**Product**
A hand-guided pneumatic lift manipulator on a fixed floor column, with a tilting vacuum tool for solar panels.

**Who needs it and why**
- Panel makers and packing lines, where one person now needs a helper to take a panel from a stack and stand it upright.
- Indoor halls, two shifts a day.

**Load and movement**
- 60-cell panels, 1650 x 990 x 40 mm, up to 35 kg, held flat or upright.
- Arm rated for 140 kg at the wrist with 7 bar, tool not counted, so that other tools can follow.
- Wrist reaches 3 m from the column's axis at every height, and comes in to 0.8 m.
- Picks a flat panel at 0.5 m above the floor and sets one at 1.7 m.
- Tilts the panel through 90°.
- Arm and panel can each keep turning the same way without limit.

**Safety**
- If the air or a hose fails, the arm stays where it is and the panel stays gripped.
- The arm never sinks faster than 0.4 m/s when a panel is let go.
- Must pass EN 14238.
- One operator works it from the floor at every height.

**Site and interfaces**
- Floor space 0.7 x 0.7 m on concrete; 4.5 m clear height; no fixing to roof or wall.
- Dry air, 5 to 8 bar, through G1/2. No electricity.
- Arm to column: our 250 mm bolt circle. Suction cups: G1/4.

**Business**
- 150 a year, each built to order.
- Middle price: cost counts, but uptime counts more.
- We saw, weld, machine, paint and assemble. Suppliers offer laser and sheet work, tube bending, grinding, heat treatment, plating, castings, forgings, extrusions, plastics and catalogue pneumatics.

**Design reasoning**

## What the arm has to carry

The 140 kg comes on top of the tool, which I estimate at 67 kg. That makes 207 kg at the wrist. Elbow and forearm add about 72 kg, and the links' share is about 31 kg, so the lift sees 310 kg, or 3.04 kN.

With the arm straight, the column takes about 9.3 kN·m. With the forearm swung sideways, the links take about 4.2 kN·m of roll: 207 kg at 1.83 m, plus the forearm's own weight.

## Choices that set the layout

| Question | Option | Result |
|---|---|---|
| Balancing the load | Counterweight 0.5 m behind the column | 310 x 1.48 / 0.5 = 918 kg, and right for one load only |
| | **Parallelogram with an air cylinder** | Pressure sets the balance, and the wrist stays plumb |
| Lift cylinder | Two 160 mm pistons | 27.3 kN at 7 bar; 37 kN is needed |
| | One large piston | Needs a 259 mm bore; the lower bars stand 176 mm apart |
| | **Three 160 mm pistons in line** | 40.5 kN, in a body 170 mm wide |
| Cups | Four of 170 N | 4 x 170 x 0.5 = 340 N upright, no more than a 35 kg panel weighs |
| | **Eight, in two circuits** | 680 N, and one circuit can fail at 75 % vacuum |

The links are 1480 mm long. The elbow's axis stands 150 mm beyond them, and the forearm reaches another 1830 mm: 3460 mm in all with the links level. A swing of ±30.5° lifts 1502 mm.

## A lift that needs one pressure

The cylinder's rear pin lies 122 mm under the lower link's pivot and 6 mm ahead of it. The rod pushes 1050 mm out. Load lever over cylinder lever is 12.1 with the links level, 12.1 at the top and 12.2 at the bottom, so one regulator setting balances the whole travel. The price is force: 3.04 x 12.1 = 37 kN.

Each piston has its own barrel, and air reaches the next chamber through hollow rods. Four M12 tie rods clamp the stack. When the pistons run up against their end stop at 8 bar, the tie rods carry 46 kN, or 137 MPa.

With 35 kg on the cups the lift needs about 4.25 bar, which a 5 bar supply can give. A sealed limiter at 4.3 bar stops this tool from lifting much more.

Lowering ends on two polyurethane buffers 170 mm from the pivot. With the cylinder vented they take 205 x 9.81 x 1.275 / 0.17 = 15 kN. With 140 kg at the wrist it would be 23 kN, over their lasting 2 x 10 kN: other tools need stronger buffers.

## Keeping a long arm stiff and plumb

- **Column:** 194 x 6.5 mm tube. The bending stress is 53 MPa, and about three times that at the edge of the hose hole. The top leans 0.34° at full load.
- **Drift:** two eccentric sleeves shift the upper elbow pin by ±1.5 mm over a pitch of 175 mm. That trims the elbow's axis by ±0.5°.
- **Upper link:** 101.6 x 4 mm tube. If it took all the roll, its shear stress would be 73 MPa away from the holes. Its elbow end has a 40 mm pin; the other pivots have 30 mm.
- **Forearm:** 101.6 x 5 mm at the hub, at about 117 MPa, then a cone down to 76.1 x 4 mm.
- **Slew and elbow:** opposed taper roller bearings, 30216 and 32012. Their pressure centres are about 150 and 125 mm apart, so the moments become 62 and 34 kN on each bearing.

The operator slews by hand, so these joints have no drives. Spring-applied calipers hold them when the air goes: 2 x 2000 x 0.45 x 0.195 = 351 N·m at the slew and 252 N·m at the elbow.

The elbow turns from -140° to +160°. The stop keeps the forearm off the upper link, and the longer side brings the wrist close to the column.

## Gripping and tilting glass

Eight sprung stems with 15 mm of travel let every cup seat. The four inner and four outer cups are separate circuits, each centred on the panel and each with a one-litre reservoir. At 75 % vacuum one circuit holds 4 x 170 x 75/60 x 0.5 = 425 N upright, against a weight of 343 N. At the alarm's 65 % it's 368 N, only 7 % over; if the glass gives less friction than 0.5, larger cups are needed.

Two 63 mm cylinders tilt the beam. At the ends of the tilt they give about 2 x 1682 N x 0.13 m x cos 50° = 281 N·m at 6 bar. A 35 kg panel held upright, 173 mm from the axis, needs 59 N·m; beam and cups add to that.

Release takes a left button and start together. The cups then let go only after the cylinder's pressure has stayed under 3.65 bar for 2 s.

## Air through turning joints

Supply runs up the column's back, enters it just under the flange and reaches a rotary union on the axis. A 16 mm bundle runs between the links, through the hollow elbow spindle and down inside the forearm to a four-way union at the wrist. The unions allow endless turning at column and wrist. At the elbow the bundle only twists, which the 300° stop limits.

## Making 150 a year

Apart from two simple extrusion dies, special tooling doesn't pay at this volume. Most pieces are cut from plate, tube and bar.

| Pieces | Material | Process | What it asks of the shape |
|---|---|---|---|
| Plates, gussets, lower bars, cheeks | S355 | Laser cut, welded | Flat outlines |
| Column, upper link, forearm and tool frame tubes | S355 tube | Sawn; the forearm's end bent | Stock sections |
| Bosses, slew and elbow housings | S355 hollow bar | Turned, seats finished after welding | Stock left in the bores |
| Slew and elbow spindles | 42CrMo4 | Turned, ground | Relief grooves |
| Pivot pins | 16MnCr5 | Turned, case hardened, ground | Ground diameters; threads left soft |
| Lift barrels; rods | 6061-T6; C45 | Sawn tube, ground; turned, chromed | Lead-ins for the seals |
| Calipers, rail clamps | 6063-T6 | Sawn from extrusion | One constant section each |
| Elbow cover; boxes | 304; DC01 | Laser cut, folded | Open bends |
| Thrust washers | Phosphor bronze | Laser cut | Flat rings |

Bearings, seals, unions, valves, tilt cylinders, cups and brake thrusters are catalogue parts.

## Building and servicing it

1. Weld and paint the frames, then anchor and plumb the column.
2. Build the slew unit, lift cylinder and elbow spindle on the bench.
3. Bolt on the slew unit and head; pin the cylinder, links and elbow carrier.
4. Fit stop arm, disc and forearm, then wrist, tool and beam.
5. Run the hoses, set the pressures and trim the drift.

For service the arm rests on its buffers. With the inlet locked and the cylinder bled, its pins are free; once the rod clamp is fitted, it must be opened too, with a hand pump as the supply is off, or it keeps them loaded. Grease nipples feed the main bearing housings and link pivots.

## Check against the brief

| Target | Verdict |
|---|---|
| 35 kg panel, flat or upright | Met at a friction of 0.5, which is still to be tested on the panels' glass. At 60 % vacuum the grip is only 1.98 times the weight upright, and the trade asks for 2, so whistle and vacuum switches act at 65 %: 680 x 65/60 / 343 = 2.15 times |
| 140 kg at the wrist, 7 bar | To be tested: 40.5 kN against 37 kN leaves 3.5 kN for friction. That load also needs stronger buffers |
| Reach 3 m | Met: 3.25 m at both ends of the lift |
| In to 0.8 m | Met on one side only, with the panel turned side-on to the column: 0.69 m at the lift's ends; the other side stops further out, at 1.18 m, and the buyer must say whether one side is enough |
| Pick at 0.5 m, set at 1.7 m | Met: 0.43 to 1.94 m |
| Tilt 90° | Met: 100° |
| Endless turning | Met at column and wrist: neither has a stop |
| Holds after air or hose failure | Not met at the lift, which can creep. Blocking, burst and check valves, spring brakes and reservoirs are there; to be tested |
| Sinking under 0.4 m/s | Throttle to be set for 0.35 m/s; to be tested |
| EN 14238 | Not shown: the lift's creep, the cups' release at the very bottom and the stations' height must be cured first; then to be tested |
| One operator from the floor | Missed: at the top, the lower start button is at 2.14 m, too high for a short person, and the only tilt lever at 2.40 m, too high for nearly everyone. The lower stations must get a tilt lever too and hang lower; the shortest operator's reach decides how far, and the longer posts must still clear the stack |
| 0.7 m floor space, 4.5 m height | Met: 0.6 m and 4.09 m, fixed by four floor anchors only. One can be pulled with 9.3 / 0.75 = 12.4 kN; the concrete's hold has to be worked out |
| Air only, 5 to 8 bar, G1/2 | Met on static pressure; the drop at full speed is to be tested |
| 250 mm circle, G1/4 cups | Met: eight M16 bolts on 250 mm, stems tapped G1/4 |
| Two shifts | Greased rolling bearings; life to be tested. Half a turn reverses the column's stress, and each load picked up adds to the forearm's, so fatigue at the column's welds and hose hole, and at the forearm's hub, must be worked out; thicker tube if it falls short |
| Middle price | Not costed; parts and hours must be added up before release |

All four of these weak spots stay open; the first two need a cure:

- The lift has no friction brake. Trapped air holds it, so it gives a little and can creep. The piston rod must get a spring-applied, air-released clamp for more than 37 kN; its margin and room have to be worked out, and it adds cost. It may open only once the cylinder is back at the load's pressure, and must block the cups' release while it's shut.
- At the very bottom, the load sensor can't tell a panel set down from an arm lying on its buffers. A plunger valve there must block the release before the buffers take load; panels then can't be set down at the very bottom. Its place, switching height and tubes have to be worked out.
- The column's lean changes with load, so drift is trimmed for one load. The side pull at other loads has to be worked out; if friction doesn't hold it, the column must be stiffer.
- The mass is only estimated. By link it adds up to 491 kg, and to 510 kg with the 19 kg panel that is drawn; a budget of 445 kg would fall 65 kg short. The shipping mass must be weighed.

The model that follows doesn't have the rod clamp, the plunger valve or the changed lower stations yet. All three hold up its release.

design.py (build123d, millimetres) builds the pieces and their assembly, and ends with product, the parts list, where each made piece names the folder of its shop programs. Its other words: bodies: what moves as one, the first standing still; joins: how the copies of a body hold; joints: a tree, each at 0 in the pose drawn; flexible: thin and springy; stops: copies that meet at the end of a range; loops: pins that close a linkage; cables: drawn only; order: each copy with the way it comes from, and how far; show: about six seconds of the product at work; stands: false if it is held, hung or bolted down; mounted: what a wall, door or bench holds; prop: only held or worked on; carries: the load of its use; yearly: how many are made in a year; spec: the ratings, loads, sizes and flows of such a product; drives: what moves each axis; tools: tool points with their payload. Part 1 of 6:

FILE: design.py
"""A pneumatic column manipulator, with a tilting vacuum tool for solar panels."""
import math

from build123d import *


BASE_TURN, SLEW, LIFT, FOLD, TOOL_TURN, TILT = -11, -90, -20, 134, 11, 38
LIFT_SWING, FOLD_RANGE, TILT_MAX = 30.5, (-140, 160), 100  # 1500 of lift; 300 at the elbow, whose stop keeps the forearm off the upper link at every height

# ---------------------------------------------------------------- column
BASE_W, BASE_T, BASE_Z, HAND_HOLE = 600, 25, 45, 170
ANCHOR_PITCH, ANCHOR_L = 530, 110  # the anchors are drawn from the floor up, without the 170 that is bonded into the concrete
GUSSET_W, GUSSET_H, GUSSET_TOP, GUSSET_T, GUSSET_RELIEF = 212, 300, 50, 10, (60, 105)
COLUMN_D, COLUMN_WALL, COLUMN_TOP = 194, 6.5, 2325
FLANGE_D, FLANGE_T, FLANGE_PCD, SPIGOT_D, SPIGOT_H = 295, 20, 250, 170, 4
COLUMN_L = COLUMN_TOP - FLANGE_T - BASE_Z - BASE_T
INLET_Z, INLET_ANGLE, INLET_HOLE = 2100, 132, 30  # the supply hose enters the column's back under the flange
SERVICE_Z, SERVICE_OFF, SERVICE_W, SERVICE_T, SERVICE_SCREWS = 1250, 20, 70, 15, (26, 24)  # lock-out valve and filter-regulator, at hand height on the column's back
G18, G14, G38, G12 = (9.73, 0.907), (13.16, 1.337), (16.66, 1.337), (20.96, 1.814)  # ISO 228 pipe threads: diameter, pitch

# ---------------------------------------------------------------- taper roller bearings: bore, outside, width, cone, cup, two corner radii, roller, count, two angles, apex, slant
G6, P7 = 0.01, 0.025  # on the radius: the cones slide on to their spindles, and are clamped; the cups are pressed in
TAPER_SLEW = (80, 140, 28.25, 26, 22, 2.5, 2, 14.1, 21, 15.996, 14.195, -202.961, 224.28)  # 30216
TAPER_ELBOW = (60, 95, 23, 23, 17.5, 1.5, 1.5, 8.2, 26, 16, 14.484, -139.198, 154.932)  # 32012
TAPER_WRIST = (40, 68, 19, 19, 14.5, 1, 1, 6.6, 22, 13.856, 12.358, -114.304, 126.157)  # 32008
LOCKS = {80: (105, 15, 95, 112, 1.75, 10, 3.5), 60: (80, 11, 73, 86, 1.5, 8, 2.5), 40: (58, 9, 50, 62, 1.25, 6, 2.5)}  # DIN 981 nut: outside, height; DIN 5406 washer: ring, teeth, thickness, tab's width and depth
SPACERS = {80: (88.9, 4), 60: (70, 4.5), 40: (48.3, 3.6)}  # a tube between each pair of cones is ground to their preload, so that the nut is drawn up tight
NIPPLE_D = 6  # DIN 71412 grease nipples feed every bearing housing and boss

# ---------------------------------------------------------------- slew unit, heights over the column's top
SLEW_D, SLEW_H, SLEW_SEATS = 194, 188, (60, 147)
SLEW_CAP_D, SLEW_CAP_T, SLEW_CAP_PCD, SLEW_RELIEF = 285, 14, 172, 146
SLEW_COLLAR, SLEW_SEAL_D, SEAL_H, SLEW_TOP, SLEW_PILOT, HEAD_PCD = 130, 150, 10, 215, 60, 100
SLEW_HOLLOW = (45, 110)  # the spindle is bored out below its upper bearing
SLEW_DISC_D, DISC_T, SLEW_DISC_PCD = 430, 6, 260
HOSE_BORE, UNION_THREAD, UNION_KEY = 25, (27, 2), 20

# ---------------------------------------------------------------- head: x along the arm, y across it
HEAD_Z, HEAD_T, HEAD_L, HEAD_SIDES = COLUMN_TOP + SLEW_TOP, 20, 220, (-250, 190)
UPRIGHT_L, UPRIGHT_W, UPRIGHT_WALL, UPRIGHT_H, UPRIGHT_Y = 180, 40, 4, 590, 130
DECK = HEAD_Z + HEAD_T
PIVOT_Z, PITCH = 2932, 175
ANCHOR_PIN = (6, PIVOT_Z - 122)  # 6 ahead of the pivots, which keeps the balance pressure within 1 % over the lift
PIN_D, PIN_PLAY, BOSS_D, SHORT_BOSS_D, BOSS_PROUD = 30, 0.03, 60, 50, 4
HEAD_IN, HEAD_OUT = UPRIGHT_Y - UPRIGHT_W / 2 - BOSS_PROUD, UPRIGHT_Y + UPRIGHT_W / 2 + BOSS_PROUD
NEEDLE_WALL, NEEDLE_W, N6, R6, THRUST_GAP = 3.5, 38, 0.03, 0.045, 1.8  # HK3038 and HK4038 needle bearings in N6 seats, or R6 in aluminium
THRUST_T, RECESS, THRUST_DS = 3, 1.5, {30: 50, 40: 58}  # each thrust washer lies in a recess; the bosses are faced after welding, to their forks' width
SEAT_L = RECESS + 0.5 + NEEDLE_W
UPRIGHT_SCREWS = [(55, PIVOT_Z + 30), (6, PIVOT_Z - 78)]  # they blank the tapped holes for accessories
KEEPER_W, KEEPER_T, WASHER_T = 50, 15, 4
KEEPER_SCREW = 70  # it blanks the tapped hole by which the bar is drawn off
BACK_W, BACK_T, HEAD_BOX_Z, TANK_Y = 290, 8, 2955, -200
BACK_X = -UPRIGHT_L / 2 - BACK_T
LIMITER_ARM, LIMITER_X, LIMITER_L, SHELF_Z, SHELF_T, SHELF_L = 170, 158, 430, 2850, 20, 95
REST_X, REST_W, REST_FOOT, SHOE_L, SHOE_T = 170, 20, (15, -212), 100, 8  # the lowered arm lands with two shoes on two buffers, whose lugs lie on the uprights' inner faces
BUFFER_L, BUFFER_H, STRIP_L, STRIP_T, BUFFER_PITCH = 90, 20, 126, 4, 108
REST_Y = UPRIGHT_Y - (UPRIGHT_W + REST_W) / 2

# ---------------------------------------------------------------- parallelogram
LINK, TUBE_D, TUBE_WALL, UPPER_WALL, TUBE_PAST = 1480, 101.6, 5, 4, 40
BAR_H, BAR_T, BAR_IN, BAR_EYE = 70, 12, 88, 45
ROD_PIN, CROSS_X, CROSS_D, CROSS_WALL, LUG_T = (1050, -60), 1110, 60.3, 8, 15
REST_SEAT = -BAR_H / 2 - SHOE_T - BUFFER_H - STRIP_T
GUIDES, GUIDE_DROP, GUIDE_T, GUIDE_HOLE = (520, 1000), 74, 5, 30
STUD_D, STUD_IN, STUD_TAPER = 45, -52, 62  # the limiter's stud is welded into both walls of the tube
SHOULDER_D, SHOULDER_L, SHOULDER_THREAD, SHOULDER_TIP = 16, 40, 12, 18  # the limiter hangs on an ISO 7379 screw, whose shoulder stands in a reamed seat
ELBOW_PIN_D, ELBOW_BOSS_D, GUN_HOLE = 40, 65, 22  # the upper link's elbow end takes the forearm's roll on a stouter pin; holes for the grease gun

# ---------------------------------------------------------------- lift cylinder: three pistons on one rod; z runs from the rear pin
BORE, BARREL_D, BARREL_Z, ROD_D, STROKE, CUSHION = 160, 170, 108, 40, 124, 3
PISTON_T, SEALED_SPIGOT, PLAIN_SPIGOT, COLLAR, REAR_T, FRONT_T, STAGES = 26, 14, 10, 8, 18, 20, 3  # each piston has a barrel of its own, between two spigots
UNDERRUN = 5  # the pistons stand this far off their rear cushions when the arm meets its buffers
ROOM, WALL_T = PISTON_T + STROKE + UNDERRUN + 2 * CUSHION, PLAIN_SPIGOT + COLLAR + SEALED_SPIGOT
STAGE, BARREL_L = ROOM + WALL_T, SEALED_SPIGOT + ROOM + PLAIN_SPIGOT
WALLS = [SEALED_SPIGOT + ROOM + k * STAGE for k in range(STAGES)]  # along the cylinder: two partitions, then the front cap
FRONT_FACE = WALLS[-1] + PLAIN_SPIGOT + FRONT_T
TIE_D, TIE_PITCH, TIE_L, CAP_R = 12, 130, 625, 20  # four tie rods take the pistons' whole thrust at 137 MPa
PORT_R, VENT_R, VENT_D, LEAD_IN = 66, 70, 4, (1, 3.5)
ROD_L, GUARD_D, GUARD_L, NOSE_D = 351.8, 70, 200, 60
ROD_NECK_D, ROD_NECK_L, ROD_TAPER, ROD_AF = 37, 14, 5, 32  # each rod ends in a neck with spanner flats, which no seal touches
GUARD_SCREW_Z, FACE_SEAL = 6.5, (26, 2)
EYE_R, EYE_W, EYE_L, EYE_THREAD, EYE_STUD, LUG_IN = 32, 36, 72, (24, 2), 28, 22  # the rod's eye floats between its lugs
EYE_NUT, EYE_SPARE = 12, 6  # a jam nut locks the eye where the cylinder's length is right
ROD_STUD = EYE_SPARE + EYE_NUT + EYE_STUD
BALL_JOINT = (47, 18, 22, 40.7)  # GE30 spherical plain bearing: outside, outer ring, inner ring, sphere
REAR_EYE_W, REAR_EYE_L, REAR_FOOT, REAR_BOLTS, REAR_PILOT = 88, BARREL_Z - REAR_T, (104, 14), (82, 52), (30, 3)
STAGE_THREAD, STAGE_STUD, AIR_BORE = (20, 2.5), 22, 10

# ---------------------------------------------------------------- elbow, from the carrier's lower pin
NOSE, CHEEK_IN, CHEEK_T, CHEEK_TOP, CHEEK_FRONT = 150, 65, 10, 250, 125
CHEEK_OUT = CHEEK_IN + CHEEK_T
ELBOW_D, ELBOW_Z, ELBOW_H, ELBOW_SEATS, ELBOW_COLLAR = 120, 73, 150, (30, 112), 75
SADDLES, SADDLE_T, SADDLE_X = (82, 200), 15, (66, 180)  # they reach round the housing, past its axis
PRONG_X, PRONG_EDGE, TENON_L, TENON_DEEP = 190, 12, 40, 5  # under the cover each cheek has two prongs; the saddles' tenons are slot-welded into them from outside and dressed flush
DISC_Z, ELBOW_DISC_D = 271, 320
HUB_PCD, HUB_BOLTS, HUB_PILOT, SPINDLE_FLANGE_T = 78, 5, 50, 28  # M12 screws clamp hub, disc and stop arm on the spindle's flange
STOP_R, STOP_D, STOP_SLEEVE_D, STOP_H, BRIDGE_X, BRIDGE_T = 105, 35, 70, 16, (20, 80), 10  # an arm under the disc meets a thick polyurethane sleeve from either side
STOP_ARM_T, STOP_ARM_R, STOP_ARM_TURN = 15, 120, -sum(FOLD_RANGE) / 2
STOP_ARM_W = 2 * STOP_R * math.sin(math.radians(180 - (FOLD_RANGE[1] - FOLD_RANGE[0]) / 2)) - STOP_SLEEVE_D
ECCENTRIC, SLEEVE_D, SLEEVE_AF, SLEEVE_HEAD = 1.5, 44, 46, 6  # drift adjusters
CALIPER_ANGLE, PAD_IN, PAD_D, CALIPER_PITCH, JAW, BRAKE_H, BRACKET_T, BRACKET_HALF = -78, 20, 30, 56.5, 33, 65, 10, 40
BRAKE_FORCE = 2000  # with linings of friction 0.45, the brakes hold 350 N m at the slew and 250 N m at the elbow
PAD_GAP, FLOAT, BACK_FLOAT, SLIDER_D = 1, 8, 3, 12  # each caliper floats on four sliders in its bracket: 1 to bite, 3 for the fixed lining's wear, the rest for the weldment and the disc's run-out
SLIDER_L = FLOAT + BRACKET_T + BACK_FLOAT
COVER_T, COVER_R, COVER_X, COVER_CHAMFER, COVER_LOW, COVER_SLOPE, COVER_LIP = 1.5, 2, (85, 240), 35, 67, 30, 44
COVER_SCREWS, VALVE_SCREWS, COVER_POST = [(105, 65), (105, 205)], [(-34, 222), (-10, 222)], (14, 212)
VALVE_AT = ((VALVE_SCREWS[0][0] + VALVE_SCREWS[1][0]) / 2, VALVE_SCREWS[0][1] + 14)
EAR_HOLE, EAR_HOLE_D, EAR_R = (-6, 251), 12, 12  # the brake's hose crosses through an ear of each cheek, above the upper link's sweep
CHEEK_SCREWS = [(55, 113), (22, 73)]  # they blank the tapped holes for accessories

# ---------------------------------------------------------------- forearm, from the middle of the elbow disc
HUB_D, HUB_FIT, HUB_SINK, FORE_Z, FOREARM, HUB_HOSE = 105, 10, 12, 73, 1830, (95, 25)
HUB_H = 133  # it stands 12 over the tube, which leaves room for the weld
CONE_X, CONE_L, BEND_D, BEND_WALL, BEND_R, WRIST_Z = 1075, 60, 76.1, 4, 450, -901
DRAW_HOLE_D, DRAW_HOLE_Z = 25, 130  # over the wrist, on the side toward the elbow: the hoses are hooked here and drawn down
TAIL_L, TAIL_W, TAIL_T, TAIL_Z = 205, 50, 10, 36

# ---------------------------------------------------------------- wrist and tool, from the underside of the forearm's flange
WRIST_D, WRIST_FLANGE_T, WRIST_PCD, WRIST_BODY, WRIST_H, WRIST_SEATS = 134, 12, 110, 88, 140, (-110, -44)
WRIST_COLLAR, WRIST_SEAL_H = 50, 8
SHAFT_END, POST_PITCH, POST_D, POST_WALL, POST_L, PLATE_W, PLATE_T = -162, 80, 18, 3.5, 86, 130, 12
NECK_TOP, NECK_L, YOKE_W, YOKE_WALL, YOKE_L = SHAFT_END - 2 * PLATE_T - POST_L, 50, 60, 4, 480
YOKE_TOP = NECK_TOP - NECK_L
LEG_X, LEG_W, LEG_DEEP, LEG_WALL, FOOT_X, FOOT_T, FOOT_H, TILT_Z = 185, 30, 50, 3, 186, 25, 50, -965
FRAME_W, FRAME_WALL, FRAME_X, FRAME_Y, FRAME_FOOT, FLAT_T = 25, 2.5, 180, -560, -1074, 6
HANDLE_X, HANDLE_Y, HANDLE_D, HANDLE_R, GRIP_D, ARM_END = 290, -670, 20, 45, 32, 315
CROSSBAR_L, CROSSBAR_H, CROSSBAR_Z = 580, 40, -821
SINGLES, DOUBLES, STATION_X, STATION_PITCH = (-484, -642, -961), (-460, -935), 214, 50
REGULATOR_AT, GRIP_VALVE_Z, TAB_T = (100, -663), -761, 4
TOOL_BOX_AT = (-270, -230, -124)
CRANK_R, CRANK_T, CRANK_X, CRANK_BOLTS, CRANK_BASE_T, TILT_PIN_D = 130, 15, 208, 88, 12, 20
CRANK_EYE = (-CRANK_R * math.cos(math.radians(TILT_MAX / 2)), CRANK_R * math.sin(math.radians(TILT_MAX / 2)))
HANGER, HANGER_T = (-115, -365), 25
REAR_CLEVIS, CLEVIS_GAP, CLEVIS_W, JAM_NUT, CLEVIS = 32, 40, 70, 14.8, 96  # ISO 15552 MP2 and DIN 71752 mountings for a 63 bore
HANGER_WASHERS, HANGER_WASHER_T = 2, 3  # on each side of the hanger, they fill the clevis but for the weldment's play

# ---------------------------------------------------------------- cup beam, from the tilt axis
BEAM_L, BEAM_W, BEAM_H, BEAM_WALL, BEAM_TOP = 1510, 50, 40, 3, -43
RAIL_XS, RAIL_L, RAIL_W, RAIL_T, CUP_Y = (-640, -315, 315, 640), 825, 55, 12, 385
RAIL_Z = BEAM_TOP - BEAM_H - RAIL_T
CLAMP_L, CLAMP_H, CLAMP_PITCH = 90, 50, 70
STEM_M, STEM_L, STEM_COLLAR, STEM_STROKE, STEM_HEAD = (14, 1.5), 36, 3, 15, 12  # sprung stems let all eight cups seat on a panel that lies askew; they are drawn out, as under load
STEM_DROP = STEM_COLLAR + STEM_STROKE + STEM_HEAD
FEELER_XS, FEELER_Y, FEELER_BOLTS, FEELER_T, FEELER_THREAD = (-26, 28, 82), -52, (-20, 80), 12, (16, 1.5)
PANEL_L, PANEL_W, PANEL_T, PANEL_Z = 1650, 990, 40, RAIL_Z - STEM_DROP - 28

# ---------------------------------------------------------------- control boxes, from the middle of the back
BOX_W, BOX_H, BOX_DEEP, BOX_T, BOX_R, LID_T, MOUNT_T, BOX_POSTS = 300, 385, 168, 1.5, 1.5, 1.5, 6, (266, 274)
GAUGES, GAUGE_D, SELECTORS, INDICATOR = [(-37, 0), (37, 0), (97, 152)], 45, [(3, -137), (100, -137)], (54, 148)
GROMMET_HOLE, GROMMET_XS, GROMMET_Z, SIDE_GROMMETS, MAST_AT = 25, (-105, -60, -15, 30), 60, (-110, -162), (20, 32)
LOW_GROMMET = (8, 30)  # for the reservoirs' hoses
RESERVOIR_D, RESERVOIR_L, RESERVOIR_XS = 76, 240, (-70, 15, 100)  # behind the tool's box: a litre of vacuum for each circuit of cups, and a litre of air for the whistle
VALVE_FOOT, LOGIC = 4.5, (36, 28, 32)
VALVES = {  # on the mounting plates: place; width, length and height of the body; knob; ports with their tubes, where + marks a second socket of the same port
    "head": {
        "Check valve": ((-70, 20), (72, 32, 32), 0, "in:12 out:12"),
        "Head manifold": ((20, 120), (140, 32, 32), 0, "mast:10 arm:8 in:12 booster:12 brake:6 tank:8"),
        "Lift booster": ((70, -50), (70, 70, 70), 0, "in:12 pilot:4 out:12 exhaust:12"),
        "Lowering throttle": ((-70, 72), (44, 32, 50), 0, "in:12"),
        "Load sensor": ((-70, -40), (54, 48, 45), 25, "cylinder:4 in:4 out:4"),
        "Pilot monitor": ((-70, -105), (72, 48, 45), 25, "sense:4 sense+:4 in:4 block:4 brake:4 sensor:4"),
        "Brake pilot valve": ((70, 45), (60, 32, 40), 0, "in:6 pilot:4 elbow:6 slew:6")},
    "tool": {
        "Load memory": ((-31, 141), LOGIC, 0, "reset:4 loaded:4 in:4 set:4 set+:4 empty:4"),
        "Vacuum guard": ((31, 141), LOGIC, 0, "proven:4 empty:4 out:4 proven+:4"),
        "Set-down valve": ((-93, 141), LOGIC, 0, "out:4 command:4 landed:4"),
        "Alarm check valve": ((93, 141), LOGIC, 0, "out:4 tank:4 in:4"),
        "No-load regulator": ((92, 100), (54, 48, 45), 35, "in:6 out:6"),
        "Selector valve": ((0, 100), (60, 48, 40), 0, "empty:6 gauge:4 settle:4 out:4 pilot:4 loaded:4"),
        "Load limiter": ((-92, 100), (54, 48, 45), 25, "in:4 out:4"),
        "Release valve": ((-92, 40), (60, 48, 40), 0, "out:6 grip:4 release:4 left:4 right:4 alarm:4 in:6 memory:4"),
        "Tool manifold": ((92, 40), (64, 48, 30), 0, "load:4 run:8 stations:4 monitor:4 release:6 gauge:4 alarm:4 in:8 memory:4 empty:6"),
        "Ejector": ((0, 40), (64, 32, 35), 0, "left:8 in:6 right:8"),
        "Left vacuum valve": ((-92, -20), (64, 48, 40), 0, "cups:8 cups+:8 reservoir:8 ejector:8 pilot:4 alarm:4"),
        "Right vacuum valve": ((92, -20), (64, 48, 40), 0, "cups:8 cups+:8 reservoir:8 ejector:8 pilot:4 alarm:4"),
        "Vacuum alarm": ((0, -20), (54, 32, 40), 0, "left:4 in:4 gauge:4 right:4 mute:4"),
        "Tilt valve": ((-92, -80), (64, 48, 40), 0, "rod-1:8 cap-1:8 rod-2:8 cap-2:8 up:4 down:4 in:8"),
        "Run valve": ((0, -80), (64, 48, 40), 0, "tilt:8 hold:4 lever:4 arm:4 in:8 pilot:4"),
        "Supply monitor": ((92, -80), (54, 48, 45), 25, "out:4 in:4 sense:4"),
        "Grip pulse valve": ((-93, -122), LOGIC, 0, "in:4 out:4"),
        "Two-hand valve": ((-31, -122), LOGIC, 0, "left:4 left+:4 start:4 out:4 out+:4"),
        "Start valve": ((31, -122), LOGIC, 0, "start+:4 start:4 out:4 hold:4"),
        "Hold valve": ((93, -122), LOGIC, 0, "out:4 run:4 safe:4")}}

# ---------------------------------------------------------------- common features
MIN, MAX = (Align.CENTER, Align.CENTER, Align.MIN), (Align.CENTER, Align.CENTER, Align.MAX)
UP, DOWN, PX, NX, PY, NY, ACROSS = Location(), Rot(180, 0, 0), Rot(0, 90, 0), Rot(0, -90, 0), Rot(-90, 0, 0), Rot(90, 0, 0), Location(Plane.YZ)
SIDES = (UP, Rot(180, 0, 0))
COARSE = {4: 0.7, 5: 0.8, 6: 1, 8: 1.25, 10: 1.5, 12: 1.75, 14: 2, 16: 2, 20: 2.5}


def polar(r, angle):
    return r * math.cos(math.radians(angle)), r * math.sin(math.radians(angle))


def circle_of(pcd, count, z=0, face=UP, start=0):
    return [Pos(*polar(pcd / 2, start + 360 * k / count), z) * face for k in range(count)]


def square_of(w, h, z=0, face=UP):
    return [Pos(sx * w / 2, sy * h / 2, z) * face for sx in (-1, 1) for sy in (-1, 1)]


def radial(r, z, count=4, start=45):
    return [Rot(0, 0, start + 360 * k / count) * Pos(r, 0, z) * PX for k in range(count)]


def outline(*points, plane=Plane.XY):
    """A polygon; a third number rounds that corner."""
    area = sum(a[0] * b[1] - a[1] * b[0] for a, b in zip(points, points[1:] + points[:1]))
    with BuildSketch() as sketch:
        Polygon(*[p[:2] for p in (points if area > 0 else points[::-1])], align=None)
        for x, y, r in (p for p in points if len(p) > 2):
            fillet(sketch.vertices().sort_by_distance((x, y, 0))[0], r)
    return plane * sketch.sketch


def half(*points):
    """The half section (r, z) of a turned piece."""
    return outline(*points, plane=Plane.XZ)


def link_outline(a, ra, b, rb):
    """Two circles and the straight flanks between them."""
    turn = math.degrees(math.atan2(b[1] - a[1], b[0] - a[0]))
    spread = math.degrees(math.acos((ra - rb) / math.dist(a, b)))
    on = lambda centre, r, angle: Vector(centre) + Vector(polar(r, turn + angle))
    with BuildSketch() as sketch:
        with BuildLine():
            ThreePointArc(on(a, ra, spread), on(a, ra, 180), on(a, ra, -spread))
            Line(on(a, ra, -spread), on(b, rb, -spread))
            ThreePointArc(on(b, rb, -spread), on(b, rb, 0), on(b, rb, spread))
            Line(on(b, rb, spread), on(a, ra, spread))
        make_face()
    return sketch.sketch


def drill(places, d, depth):
    """Holes go into the work along each place's -z, as its screw does."""
    with Locations(*places):
        Cylinder(d / 2, depth, align=MAX, mode=Mode.SUBTRACT)


def pierce(points, d, t):
    drill([Pos(x, y, t) for x, y in points], d, t)


def tap(places, d, depth, pitch=None):
    """A blind thread, with three pitches of core hole under it."""
    pitch = pitch or COARSE[d]
    drill(places, d, depth)
    drill(places, round(d - pitch, 1), depth + 3 * pitch)


def countersink(places, d, depth):
    """For ISO 10642 heads."""
    drill(places, d * 1.1, depth)
    with Locations(*places):
        Cone(d * 0.55, d * 1.14, d * 0.59, align=MAX, mode=Mode.SUBTRACT)


def rod(place, d, length):
    with Locations(place):
        Cylinder(d / 2, length, align=MIN)


def block(place, w, h, length, r=0):
    with BuildSketch(Plane(place)) as sketch:
        RectangleRounded(w, h, r) if r else Rectangle(w, h)
    extrude(sketch.sketch, length, dir=place.z_axis.direction)


def hexagon(place, af, length):
    with BuildSketch(Plane(place)) as sketch:
        RegularPolygon(af / 2, 6, major_radius=False)
    extrude(sketch.sketch, length, dir=place.z_axis.direction)


def tube(place, d, wall, length):
    rod(place, d, length)
    drill([place * Pos(0, 0, length)], d - 2 * wall, length)


def box_tube(w, h, wall, length):
    """A hollow section along z; its corners are 1.5 walls round."""
    with BuildSketch() as sketch:
        RectangleRounded(w, h, 1.5 * wall)
        RectangleRounded(w - 2 * wall, h - 2 * wall, 0.5 * wall, mode=Mode.SUBTRACT)
    extrude(sketch.sketch, length)


def bend_section(centre, r, t, start, end):
    """The section of a bend in sheet: inner radius r, between two angles."""
    on = lambda radius, angle: Vector(centre) + Vector(polar(radius, angle))
    with BuildSketch() as sketch:
        with BuildLine():
            ThreePointArc(on(r + t, start), on(r + t, (start + end) / 2), on(r + t, end))
            Line(on(r + t, end), on(r, end))
            ThreePointArc(on(r, end), on(r, (start + end) / 2), on(r, start))
            Line(on(r, start), on(r + t, start))
        make_face()
    return sketch.sketch


# ================================================================ column
def make_base_plate():
    with BuildPart() as part:
        block(UP, BASE_W, BASE_W, BASE_T, 15)
        drill(square_of(ANCHOR_PITCH, ANCHOR_PITCH, BASE_T), 22, BASE_T)
        pierce([(0, 0)], HAND_HOLE, BASE_T)  # vent and hand hole
    return part.part


def make_column_gusset():
    with BuildPart() as part:
        extrude(outline((GUSSET_RELIEF[0], 0), (GUSSET_W, 0), (GUSSET_W, 15), (GUSSET_TOP, GUSSET_H, 30), (0, GUSSET_H), (0, GUSSET_RELIEF[1])), GUSSET_T)
    return part.part


INLET = Rot(0, 0, INLET_ANGLE) * Pos(COLUMN_D / 2, 0, INLET_Z) * PX


def make_column_tube():
    with BuildPart() as part:
        tube(UP, COLUMN_D, COLUMN_WALL, COLUMN_L)
        drill([INLET], INLET_HOLE, 20)
    return part.part


SERVICE_FACE = COLUMN_D / 2 + SERVICE_OFF


def make_service_bracket():
    w = SERVICE_W / 2
    with BuildPart() as part:
        extrude(outline((COLUMN_D / 3, -w), (SERVICE_FACE, -w), (SERVICE_FACE, w), (COLUMN_D / 3, w)), SERVICE_T)
        pierce([(0, 0)], COLUMN_D, SERVICE_T)
        tap([Pos(SERVICE_FACE, way * SERVICE_SCREWS[0], SERVICE_T / 2) * PX for way in (-1, 1)], 6, 12)
    return part.part


def union_keyhole(t):
    """It keeps a rotary union's stem from turning, and leaves it free to find its own height and centre."""
    with BuildSketch() as sketch:
        RegularPolygon(UNION_KEY / 2 + 0.3, 6, major_radius=False)
    extrude(sketch.sketch, t, mode=Mode.SUBTRACT)


def make_column_flange():
    with BuildPart() as part:
        rod(UP, FLANGE_D, FLANGE_T)
        drill(circle_of(FLANGE_PCD, 8, FLANGE_T), 17.5, FLANGE_T)
        drill([Pos(0, 0, FLANGE_T)], SPIGOT_D, SPIGOT_H + 0.5)
        union_keyhole(FLANGE_T)
    return part.part


# ================================================================ slew unit
def nipple_at(r, z=0, angle=0):
    return Rot(0, 0, angle) * Pos(r, 0, z) * PX


SLEW_NIPPLE = nipple_at(SLEW_D / 2, SLEW_SEATS[1] - 20, INLET_ANGLE)


def make_slew_housing():
    low, high = SLEW_SEATS
    r, spigot, seat, relief, cup = SLEW_D / 2, SPIGOT_D / 2 - 0.05, TAPER_SLEW[1] / 2 - P7, SLEW_RELIEF / 2, TAPER_SLEW[4]
    with BuildPart() as part:
        revolve(half((relief, -SPIGOT_H), (spigot - 1, -SPIGOT_H), (spigot, 1 - SPIGOT_H), (spigot, 0), (r, 0), (r, SLEW_H), (relief + 1, SLEW_H), (relief, SLEW_H - 1), (relief, high + cup + 3),
                     (seat, high + cup), (seat, high), (seat - 7, high), *groove(seat - 7, r - 9, high - 10, low - high + 20),
                     (seat - 7, low), (seat, low), (seat, low - cup), (relief, low - cup - 3)), Axis.Z)
        tap(circle_of(SLEW_CAP_PCD, 6, SLEW_H, start=30), 8, 15)
        drill([SLEW_NIPPLE], NIPPLE_D, 20)
    return part.part


def make_slew_flange():
    with BuildPart() as part:
        tube(UP, FLANGE_D, (FLANGE_D - SLEW_D) / 2 - 0.2, FLANGE_T)
        drill(circle_of(FLANGE_PCD, 8, FLANGE_T), 16, FLANGE_T)
    return part.part


def make_slew_cap():
    bore, spigot, seal = SLEW_COLLAR / 2 + 2, SLEW_RELIEF / 2 - 0.05, SLEW_SEAL_D / 2
    with BuildPart() as part:
        revolve(half((bore, -4), (spigot - 1, -4), (spigot, -3), (spigot, 0), (SLEW_CAP_D / 2, 0), (SLEW_CAP_D / 2, SLEW_CAP_T), (seal + 0.5, SLEW_CAP_T), (seal, SLEW_CAP_T - 0.5),
                     (seal, SLEW_CAP_T - SEAL_H), (bore, SLEW_CAP_T - SEAL_H)), Axis.Z)
        countersink(circle_of(SLEW_CAP_PCD, 6, SLEW_CAP_T, start=30), 8, SLEW_CAP_T)
        drill(circle_of(SLEW_DISC_PCD, 6, SLEW_CAP_T), 8, SLEW_CAP_T)
    return part.part


def make_slew_disc():
    with BuildPart() as part:
        tube(UP, SLEW_DISC_D, (SLEW_DISC_D - SLEW_D) / 2 - 0.5, DISC_T)
        drill(circle_of(SLEW_DISC_PCD, 6, DISC_T), 9, DISC_T)
    return part.part


def threaded_end(d, start, end):
    """Half section of a shaft's fine thread, from its chamfer to its relief groove."""
    way, r = math.copysign(1, end - start), d / 2
    return [(r - 1.5, start), (r, start + 1.5 * way), (r, end), (r - 1.5, end), (r - 1.5, end + 4 * way), (r - G6, end + 4 * way)]


def keyway_size(d):
    return LOCKS[d][5] + 1, LOCKS[d][6] + 0.5


def keyway(d, start, end):
    """For the tab of a DIN 5406 washer: open at the shaft's end, it runs on under the bearing's cone."""
    width, depth = keyway_size(d)
    with BuildSketch(Plane.YZ.offset(d / 2 - depth)) as sketch:
        with Locations((0, (start + end) / 2)):
            SlotCenterToCenter(abs(end - start), width, rotation=90)
    extrude(sketch.sketch, depth + 1, mode=Mode.SUBTRACT)


def cone_spacer(size, seats):
    bore, _, back, width = size[:4]
    tube(Pos(0, 0, seats[0] + width - back), *SPACERS[bore], seats[1] - seats[0] + 2 * (back - width))


def make_slew_spacer():
    with BuildPart() as part:
        cone_spacer(TAPER_SLEW, SLEW_SEATS)
    return part.part


SLEW_NUT_Z, SLEW_SPINDLE_END = SLEW_SEATS[0] - TAPER_SLEW[2], 12


def make_slew_spindle():
    r, back, collar, pilot = TAPER_SLEW[0] / 2, SLEW_SEATS[1] + TAPER_SLEW[2], SLEW_COLLAR / 2, SLEW_PILOT / 2
    with BuildPart() as part:
        revolve(half((HOSE_BORE / 2, SLEW_SPINDLE_END), *threaded_end(2 * r, SLEW_SPINDLE_END, SLEW_NUT_Z), (r - G6, back, 2), (r + 9, back), (r + 9, back + 3), (collar - 2, back + 3), (collar, back + 7),
                     (collar, SLEW_TOP), (pilot, SLEW_TOP), (pilot, SLEW_TOP + 7), (pilot - 1, SLEW_TOP + 8), (HOSE_BORE / 2, SLEW_TOP + 8)), Axis.Z)
        drill([Pos(0, 0, SLEW_SPINDLE_END) * DOWN], *SLEW_HOLLOW)
        drill([Pos(0, 0, SLEW_TOP + 8)], UNION_THREAD[0], 20)
        tap(circle_of(HEAD_PCD, 8, SLEW_TOP, start=22.5), 14, 23)
        keyway(2 * r, SLEW_SPINDLE_END, SLEW_NUT_Z)
    return part.part


# ================================================================ head
def make_head_plate():
    x, (far, near) = HEAD_L / 2, HEAD_SIDES
    with BuildPart() as part:
        extrude(outline((x, near, 20), (-x, near, 20), (-x, -170, 20), (-50, far, 20), (50, far, 20), (x, -170, 20)), HEAD_T)
        pierce([(0, 0)], SLEW_PILOT + 0.3, HEAD_T)
        drill(circle_of(HEAD_PCD, 8, HEAD_T, start=22.5), 15, HEAD_T)
        pierce([(0, TANK_Y)], 12, HEAD_T)
    return part.part


UPRIGHT_HOLES = [(0, PIVOT_Z - DECK, SHORT_BOSS_D), (0, PIVOT_Z + PITCH - DECK, SHORT_BOSS_D), (ANCHOR_PIN[0], ANCHOR_PIN[1] - DECK, BOSS_D)]
WELD_PLAY = 0.2


def make_upright():
    with BuildPart() as part:
        box_tube(UPRIGHT_L, UPRIGHT_W, UPRIGHT_WALL, UPRIGHT_H)
        for x, z, d in UPRIGHT_HOLES:
            drill([Pos(x, UPRIGHT_W / 2, z) * PY], d + WELD_PLAY, UPRIGHT_W)
        drill([Pos(x, UPRIGHT_W / 2, z - DECK) * PY for x, z in UPRIGHT_SCREWS], 8, UPRIGHT_W)
    return part.part


def make_upright_cap():
    with BuildPart() as part:
        block(UP, UPRIGHT_L - 4, UPRIGHT_W - 4, 4, 6)
        pierce([(-60, 0)], 5, 4)  # vent
    return part.part


def make_head_gusset():
    with BuildPart() as part:
        extrude(outline((8, 0), (65, 0), (65, 10), (10, 150), (0, 150), (0, 8)), 8)
    return part.part


def make_side_gusset():
    with BuildPart() as part:
        extrude(outline((8, 0), (36, 0), (36, 8), (8, 55), (0, 55), (0, 8)), 8)
    return part.part


def needle_seat(pin_d, tight=N6):
    return pin_d + 2 * NEEDLE_WALL - tight


def boss(d, length, inside):
    """A boss along z from its middle; inside is the half section of its bore, from one end inward."""
    r, z = d / 2, length / 2
    revolve(half((r - 1, -z), (r, 1 - z), (r, z - 1), (r - 1, z), *((x, z - depth) for x, depth in inside), *((x, depth - z) for x, depth in reversed(inside))), Axis.Z)


PIN_BORE = [(PIN_D / 2 + 0.5, 0), (PIN_D / 2, 0.5)]


def bearing_boss(d, length, pin_d):
    """Each end takes a thrust washer and a needle bearing; the nipple's hole opens between them."""
    washer, seat = THRUST_DS[pin_d] / 2 + 0.1, needle_seat(pin_d) / 2
    boss(d, length, [(washer, 0), (washer, RECESS), (seat + 0.5, RECESS), (seat, RECESS + 0.5), (seat, SEAT_L), (pin_d / 2 + 1, SEAT_L)])
    drill([nipple_at(d / 2)], NIPPLE_D, d / 2)


def make_pivot_boss():
    with BuildPart() as part:
        boss(SHORT_BOSS_D, HEAD_OUT - HEAD_IN, PIN_BORE)
    return part.part


FORK_IN = REAR_EYE_W / 2 + THRUST_GAP


def make_anchor_boss():
    with BuildPart() as part:
        boss(BOSS_D, HEAD_OUT - FORK_IN, PIN_BORE)
    return part.part


def make_back_plate():
    with BuildPart() as part:
        extrude(outline((-BACK_W / 2, 0), (BACK_W / 2, 0), (BACK_W / 2, UPRIGHT_H, 8), (-BACK_W / 2, UPRIGHT_H, 8)), BACK_T)
        with BuildSketch():  # lightening window and hose window
            with Locations((0, HEAD_BOX_Z - DECK)):
                RectangleRounded(200, 320, 30)
            with Locations((0, 115)):
                RectangleRounded(130, 70, 20)
        extrude(amount=BACK_T, mode=Mode.SUBTRACT)
        drill([Pos(0, HEAD_BOX_Z - DECK) * p for p in square_of(*BOX_POSTS, BACK_T)], 6, BACK_T)
    return part.part


SLEW_PAD_R, ELBOW_PAD_R = SLEW_DISC_D / 2 - PAD_IN, ELBOW_DISC_D / 2 - PAD_IN


def caliper_holes(place):
    drill([place * p for p in square_of(CALIPER_PITCH, CALIPER_PITCH, BRACKET_T)], SLIDER_D + 0.2, BRACKET_T)
    drill([place * Pos(0, 0, BRACKET_T)], PAD_D + 2, BRACKET_T)


def make_slew_brake_bracket():
    root = HEAD_L / 2 - SLEW_PAD_R
    with BuildPart() as part:
        extrude(outline((root, -55), (BRACKET_HALF, -BRACKET_HALF, 8), (BRACKET_HALF, BRACKET_HALF, 8), (root, 55)), BRACKET_T)
        caliper_holes(UP)
    return part.part


def make_limiter_shelf():
    with BuildPart() as part:
        extrude(outline((0, -UPRIGHT_W / 2), (SHELF_L, -UPRIGHT_W / 2, 4), (SHELF_L, UPRIGHT_W / 2), (0, UPRIGHT_W / 2)), SHELF_T)
        pierce([(LIMITER_X - UPRIGHT_L / 2, 0)], 18, SHELF_T)
    return part.part


def make_limiter_cheek():
    with BuildPart() as part:
        extrude(outline((-35, -45, 5), (0, -45, 10), (SHELF_L, 0), (SHELF_L, SHELF_T + 22, 5), (-35, SHELF_T + 22, 5)), 6)
    return part.part


def buffer_screws(z):
    return [Pos(way * BUFFER_PITCH / 2, 0, z) for way in (-1, 1)]


def make_buffer_lug():
    """Drawn about the lower link's pivot; its seat slopes as the lowered link does."""
    on_seat = lambda x, z: on_link(REST_X + x, REST_SEAT + z, 0, -LIFT_SWING)
    seat = Rot(0, 0, -LIFT_SWING) * Pos(REST_X, REST_SEAT, REST_W / 2) * PY
    with BuildPart() as part:
        extrude(outline(on_seat(-STRIP_L / 2, 0), on_seat(STRIP_L / 2, 0), (*on_seat(STRIP_L / 2, -28), 8), (*REST_FOOT, 5)), REST_W)
        tap([seat * p for p in buffer_screws(0)], 6, 14)
    return part.part


def make_keeper_bar():
    with BuildPart() as part:
        extrude(link_outline((0, 0), KEEPER_W / 2, (0, PITCH), KEEPER_W / 2), KEEPER_T)
        pierce([(0, 0), (0, PITCH)], 11, KEEPER_T)
        pierce([(0, KEEPER_SCREW)], 8, KEEPER_T)
    return part.part


def make_pin_washer():
    with BuildPart() as part:
        tube(UP, 38, 13.5, WASHER_T)
    return part.part


def thrust_washer(pin_d):
    tube(UP, THRUST_DS[pin_d], (THRUST_DS[pin_d] - pin_d - 0.3) / 2, THRUST_T)


def make_thrust_washer():
    with BuildPart() as part:
        thrust_washer(PIN_D)
    return part.part


def make_elbow_thrust_washer():
    with BuildPart() as part:
        thrust_washer(ELBOW_PIN_D)
    return part.part


def pin(z, tapped=True, d=PIN_D):
    """It is as long as its fork is wide, z to each side, so that its bolts don't draw the fork in."""
    r = (d - PIN_PLAY) / 2
    revolve(half((0, -z), (r - 1, -z), (r, 2 - z), (r, z - 2), (r - 1, z), (0, z)), Axis.Z)
    if tapped:
        tap([side * Pos(0, 0, z) for side in SIDES], 10, 20)


def make_head_pin():
    with BuildPart() as part:
        pin(HEAD_OUT)
    return part.part


def make_upper_elbow_pin():
    with BuildPart() as part:
        pin(CHEEK_IN - 0.3, tapped=False, d=ELBOW_PIN_D)
        pin(CHEEK_OUT + SLEEVE_HEAD)
    return part.part


def make_lower_elbow_pin():
    with BuildPart() as part:
        pin(BAR_IN + BAR_T, tapped=False)
        drill([Pos(0, PIN_D / 2, way * (BAR_IN + BAR_T / 2)) * PY for way in (-1, 1)], 6.2, 3)  # the set screws' tips enter here
    return part.part


def make_rod_pin():
    with BuildPart() as part:
        pin(LUG_IN + LUG_T)
    return part.part


# ================================================================ links
UPPER_HOLES = [(0, BOSS_D), (LINK, ELBOW_BOSS_D), (LIMITER_ARM, STUD_D)]


def make_upper_tube():
    with BuildPart() as part:
        tube(Pos(-TUBE_PAST, 0, 0) * PX, TUBE_D, UPPER_WALL, LINK + 2 * TUBE_PAST)
        for x, d in UPPER_HOLES:
            drill([Pos(x, TUBE_D, 0) * PY], d + WELD_PLAY, 2 * TUBE_D)
        drill([Pos(0, 0, TUBE_D / 2), Pos(LINK, 0, -TUBE_D / 2) * DOWN], GUN_HOLE, 10)
    return part.part


def make_tube_cap():
    with BuildPart() as part:
        tube(UP, TUBE_D - 4, (TUBE_D - 4) / 2 - 2, 3)  # with a vent
    return part.part


def make_long_boss():
    with BuildPart() as part:
        bearing_boss(BOSS_D, 2 * (HEAD_IN - THRUST_GAP), PIN_D)
    return part.part


def make_short_boss():
    with BuildPart() as part:
        bearing_boss(ELBOW_BOSS_D, 2 * (CHEEK_IN - THRUST_GAP), ELBOW_PIN_D)
    return part.part


def make_carrier_boss():
    with BuildPart() as part:
        bearing_boss(BOSS_D, 2 * (BAR_IN - THRUST_GAP), PIN_D)
    return part.part


ROD_END_BALL, ROD_END_L = 21, 64
STUD_L, STUD_SEAT = UPRIGHT_Y - ROD_END_BALL / 2 - STUD_IN, SHOULDER_L - ROD_END_BALL


def make_limiter_stud():
    r = STUD_D / 2
    with BuildPart() as part:
        revolve(half((0, 0), (r - 1, 0), (r, 1), (r, STUD_L - STUD_TAPER), (13, STUD_L), (0, STUD_L)), Axis.Z)
        drill([Pos(0, 0, STUD_L)], SHOULDER_D, STUD_SEAT)
        tap([Pos(0, 0, STUD_L - STUD_SEAT)], SHOULDER_THREAD, SHOULDER_TIP + 3)
    return part.part


def make_hose_guide():
    with BuildPart() as part:
        extrude(outline((-25, -40), (-25, -GUIDE_DROP - 21, 15), (25, -GUIDE_DROP - 21, 15), (25, -40)), GUIDE_T)
        pierce([(0, 0)], TUBE_D, GUIDE_T)
        pierce([(0, -GUIDE_DROP)], GUIDE_HOLE, GUIDE_T)
    return part.part


def make_lower_bar():
    with BuildPart() as part:
        with BuildSketch():
            with Locations((LINK / 2, 0)):
                Rectangle(LINK, BAR_H)
            with Locations((0, 0), (LINK, 0)):
                Circle(BAR_EYE)
        extrude(amount=BAR_T)
        pierce([(0, 0)], BOSS_D + WELD_PLAY, BAR_T)
        pierce([(LINK, 0)], PIN_D, BAR_T)
        drill([Pos(LINK, -BAR_EYE, BAR_T / 2) * NY], 6, BAR_EYE)  # set screw
    return part.part


def make_rest_shoe():
    with BuildPart() as part:
        block(DOWN, SHOE_L, REST_W, SHOE_T)
    return part.part


def make_cross_tube():
    with BuildPart() as part:
        tube(Pos(0, 0, -BAR_IN), CROSS_D, CROSS_WALL, 2 * BAR_IN)
        drill([Pos(CROSS_D / 2, 0, 0) * PX], 4, CROSS_D / 2)  # vent
    return part.part


def make_rod_lug():
    seat = (CROSS_X - ROD_PIN[0], -ROD_PIN[1])
    with BuildPart() as part:
        extrude(link_outline(seat, 44, (0, 0), 32), LUG_T)
        pierce([seat], CROSS_D + WELD_PLAY, LUG_T)
        pierce([(0, 0)], PIN_D, LUG_T)
    return part.part


# ================================================================ lift cylinder
PLUG_R, O_GROOVE_R, O_GROOVE_W = BORE / 2 - 0.08, BORE / 2 - 3.2, 5  # for O-rings of 4 cord
O_GROOVE_IN = 5  # from a spigot's shoulder, beyond the barrel's lead-in


def groove(r, floor, start, width):
    return [(r, start), (floor, start), (floor, start + width), (r, start + width)]


def make_barrel():
    """No hole breaks into its bore, and each mouth has a lead-in of 16 degrees for the seals."""
    bore, (ease, lead) = BORE / 2, LEAD_IN
    with BuildPart() as part:
        revolve(half((bore + ease, 0), (BARREL_D / 2, 0), (BARREL_D / 2, BARREL_L), (bore + ease, BARREL_L), (bore, BARREL_L - lead), (bore, lead)), Axis.Z)
    return part.part


def stud(thread, shoulder, length):
    """Half section of a threaded stud, from its shoulder to its tip; a negative length points down."""
    (d, pitch), way = thread, math.copysign(1, length)
    core = d / 2 - 0.75 * pitch
    return [(core, shoulder), (core, shoulder + 2 * pitch * way), (d / 2, shoulder + 2 * pitch * way), (d / 2, shoulder + length - 0.75 * pitch * way), (core, shoulder + length)]


def sealed_spigot(shoulder):
    """Half section of the spigot that closes a chamber under pressure."""
    tip = shoulder + SEALED_SPIGOT
    return [(PLUG_R, shoulder), *groove(PLUG_R, O_GROOVE_R, shoulder + O_GROOVE_IN, O_GROOVE_W), (PLUG_R, tip - 1), (PLUG_R - 1, tip)]


PORT = Pos(PORT_R, 0, -REAR_T) * DOWN


def make_rear_cap():
    pilot, back = REAR_PILOT[0] / 2 - 0.05, -REAR_T - REAR_PILOT[1]
    with BuildPart() as part:
        block(DOWN, BARREL_D, BARREL_D, REAR_T, CAP_R)
        revolve(half((0, back), (pilot - 0.5, back), (pilot, back + 0.5), (pilot, 0), *sealed_spigot(0), (20, SEALED_SPIGOT), (20, 1), (0, 1)), Axis.Z)
        drill(square_of(TIE_PITCH, TIE_PITCH), TIE_D, REAR_T)
        tap(square_of(*REAR_BOLTS, -REAR_T, DOWN), 10, 19)
        drill([PORT], G38[0], 14)
        drill([PORT], 15.3, REAR_T + SEALED_SPIGOT)
    return part.part


def make_partition():
    """Its collar is clamped between two barrels. The piston behind it breathes through the vent, which also damps a runaway arm."""
    bore, shoulder = ROD_D / 2 + 0.25, PLAIN_SPIGOT + COLLAR
    with BuildPart() as part:
        revolve(half((bore + 1, 0), (PLUG_R - 1, 0), (PLUG_R, 1), (PLUG_R, PLAIN_SPIGOT), (BARREL_D / 2, PLAIN_SPIGOT), (BARREL_D / 2, shoulder), *sealed_spigot(shoulder),
                     (bore + 1, WALL_T), (bore, WALL_T - 1), *reversed(groove(bore, ROD_D / 2 + 5, 8, 8)), (bore, 1)), Axis.Z)
        drill([Pos(VENT_R, 0, 0) * DOWN], VENT_D, shoulder - 1)
        drill(radial(BARREL_D / 2, PLAIN_SPIGOT + COLLAR / 2, 1, 0), VENT_D - 0.5, BARREL_D / 2 - VENT_R)
    return part.part


FRONT_TIP = PLAIN_SPIGOT + FRONT_T + 20


def guard_screws(z):
    return radial(GUARD_D / 2, z + GUARD_SCREW_Z, 3, 60)


def make_front_cap():
    face = PLAIN_SPIGOT + FRONT_T
    with BuildPart() as part:
        block(Pos(0, 0, PLAIN_SPIGOT), BARREL_D, BARREL_D, FRONT_T, CAP_R)
        revolve(half((0, 0), (PLUG_R - 1, 0), (PLUG_R, 1), (PLUG_R, PLAIN_SPIGOT), (NOSE_D / 2 - 0.1, PLAIN_SPIGOT), (NOSE_D / 2 - 0.1, FRONT_TIP - 1), (NOSE_D / 2 - 1, FRONT_TIP), (0, FRONT_TIP)), Axis.Z)
        drill([Pos(0, 0, FRONT_TIP)], ROD_D + 1, FRONT_TIP)
        drill([Pos(0, 0, FRONT_TIP)], ROD_D + 4, 47)  # bush
        drill([Pos(0, 0, FRONT_TIP)], ROD_D + 10, 7)  # wiper
        drill(square_of(TIE_PITCH, TIE_PITCH, face), TIE_D + 1, FRONT_T)
        pierce([(VENT_R, 0)], VENT_D, face)
        drill(guard_screws(face), 5, 15)
    return part.part


PISTON_R, PISTON_SEAL, PISTON_BAND = BORE / 2 - 0.4, (72.5, 3, 8), (78.5, 13.5, 10)  # grooves: floor, start, width


def make_piston():
    bore = STAGE_THREAD[0] / 2 + 0.05
    with BuildPart() as part:
        revolve(half((bore, 0), (PISTON_R - 0.5, 0), (PISTON_R, 0.5), *groove(PISTON_R, *PISTON_SEAL), *groove(PISTON_R, *PISTON_BAND), (PISTON_R, PISTON_T - 0.5), (PISTON_R - 0.5, PISTON_T), (bore, PISTON_T)), Axis.Z)
        drill([Pos(0, 0, PISTON_T)], FACE_SEAL[0] + 2 * FACE_SEAL[1], 0.75 * FACE_SEAL[1])  # an O-ring seals against the rod's end
    return part.part


ROD_R, STAGE_L, STAGE_TIP = ROD_D / 2 - 0.025, STAGE - PISTON_T, PISTON_T + STAGE_STUD

def necked_rod(shoulder):
    """Half section of a rod, from its rear end to the shoulder of its neck."""
    neck = shoulder - ROD_NECK_L
    return [(ROD_R - 1, 0), (ROD_R, 3), (ROD_R, neck - ROD_TAPER), (ROD_NECK_D / 2, neck), (ROD_NECK_D / 2, shoulder)]


def spanner_flats(shoulder):
    with Locations(*[Pos(0, way * (ROD_AF + ROD_D) / 2, shoulder) for way in (-1, 1)]):
        Box(ROD_D, ROD_D, ROD_NECK_L, align=MAX, mode=Mode.SUBTRACT)


def make_stage_rod():
    """Hollow: its cross hole lets the air in behind the next piston. The hole lies in the neck, where the rod seal can't catch on it."""
    r, tip = STAGE_THREAD[0] / 2, STAGE_L + STAGE_TIP
    with BuildPart() as part:
        revolve(half((AIR_BORE / 2, 0), *necked_rod(STAGE_L), (r, STAGE_L), (r, tip - 2), (r - 2, tip), (AIR_BORE / 2, tip)), Axis.Z)
        spanner_flats(STAGE_L)
        tap([DOWN], STAGE_THREAD[0], STAGE_STUD + 4)
        drill([Pos(ROD_R, 0, STAGE_L - 5) * PX], 6, ROD_D)
    return part.part


def make_piston_rod():
    with BuildPart() as part:
        revolve(half((0, 0), *necked_rod(ROD_L), *stud(EYE_THREAD, ROD_L, ROD_STUD), (0, ROD_L + ROD_STUD)), Axis.Z)
        spanner_flats(ROD_L)
        tap([DOWN], STAGE_THREAD[0], STAGE_STUD + 4)
    return part.part


def make_piston_screw():
    r = STAGE_THREAD[0] / 2
    with BuildPart() as part:
        hexagon(UP, 30, 12)
        revolve(half((0, 0), (0, -STAGE_TIP), (r - 2, -STAGE_TIP), (r, 2 - STAGE_TIP), (r, 0)), Axis.Z)
        drill([Pos(0, 0, 12)], AIR_BORE, STAGE_TIP + 12)
    return part.part


def make_cylinder_eye():
    """The pin runs along z, the shank along +x."""
    with BuildPart() as part:
        with BuildSketch():
            Circle(EYE_R)
            with Locations((EYE_L / 2, 0)):
                Rectangle(EYE_L, 2 * EYE_R)
        extrude(amount=EYE_W / 2, both=True)
        chamfer(part.edges().filter_by(Axis.Z).group_by(Axis.X)[-1], 10)
        drill([Pos(0, 0, EYE_W / 2)], BALL_JOINT[0] - N6, (EYE_W + BALL_JOINT[1]) / 2)
        drill([Pos(0, 0, EYE_W / 2)], BALL_JOINT[0] - 4, EYE_W)
        tap([Pos(EYE_L, 0, 0) * PX], EYE_THREAD[0], EYE_STUD + 3, EYE_THREAD[1])
    return part.part


REAR_SCREWS, REAR_NIPPLE = [Pos(REAR_EYE_L - REAR_FOOT[1], 0, 0) * NX * Rot(0, 0, 90) * p for p in square_of(*REAR_BOLTS)], nipple_at(EYE_R, 0, 180)


def make_rear_eye():
    """Two needle bearings share the thrust. Its foot is bolted on the rear cap, which keeps the square caps upright between the lower bars."""
    (wide, thick), neck = REAR_FOOT, 42
    with BuildPart() as part:
        with BuildSketch() as sketch:
            Circle(EYE_R)
            with Locations((REAR_EYE_L / 2, 0)):
                Rectangle(REAR_EYE_L, neck)
            with Locations((REAR_EYE_L - thick / 2, 0)):
                Rectangle(thick, wide)
            fillet([v for v in sketch.vertices() if abs(abs(v.Y) - neck / 2) < 0.01 and v.X < REAR_EYE_L], 11)
        extrude(amount=REAR_EYE_W / 2, both=True)
        drill([Pos(0, 0, REAR_EYE_W / 2)], needle_seat(PIN_D, R6), REAR_EYE_W)
        drill([side * Pos(0, 0, REAR_EYE_W / 2) for side in SIDES], THRUST_DS[PIN_D] + 0.2, RECESS)
        drill([Pos(REAR_EYE_L, 0, 0) * PX], REAR_PILOT[0], REAR_PILOT[1] + 0.5)
        drill(REAR_SCREWS, 10.5, thick)
        drill([REAR_NIPPLE], NIPPLE_D, EYE_R)
    return part.part


def make_rod_guard():
    with BuildPart() as part:
        revolve(half((NOSE_D / 2, 0), (GUARD_D / 2, 0), (GUARD_D / 2, GUARD_L - 2), (GUARD_D / 2 - 2, GUARD_L), (NOSE_D / 2, GUARD_L)), Axis.Z)
        drill(guard_screws(0), 5.5, 10)
    return part.part


def make_cushion():
    """Its gap leads the air from the port to the hollow rod while the piston rests on it."""
    with BuildPart() as part:
        tube(UP, 120, 33, CUSHION)
        with Locations((50, 0, 0)):
            Box(60, 20, CUSHION, align=MIN, mode=Mode.SUBTRACT)
    return part.part
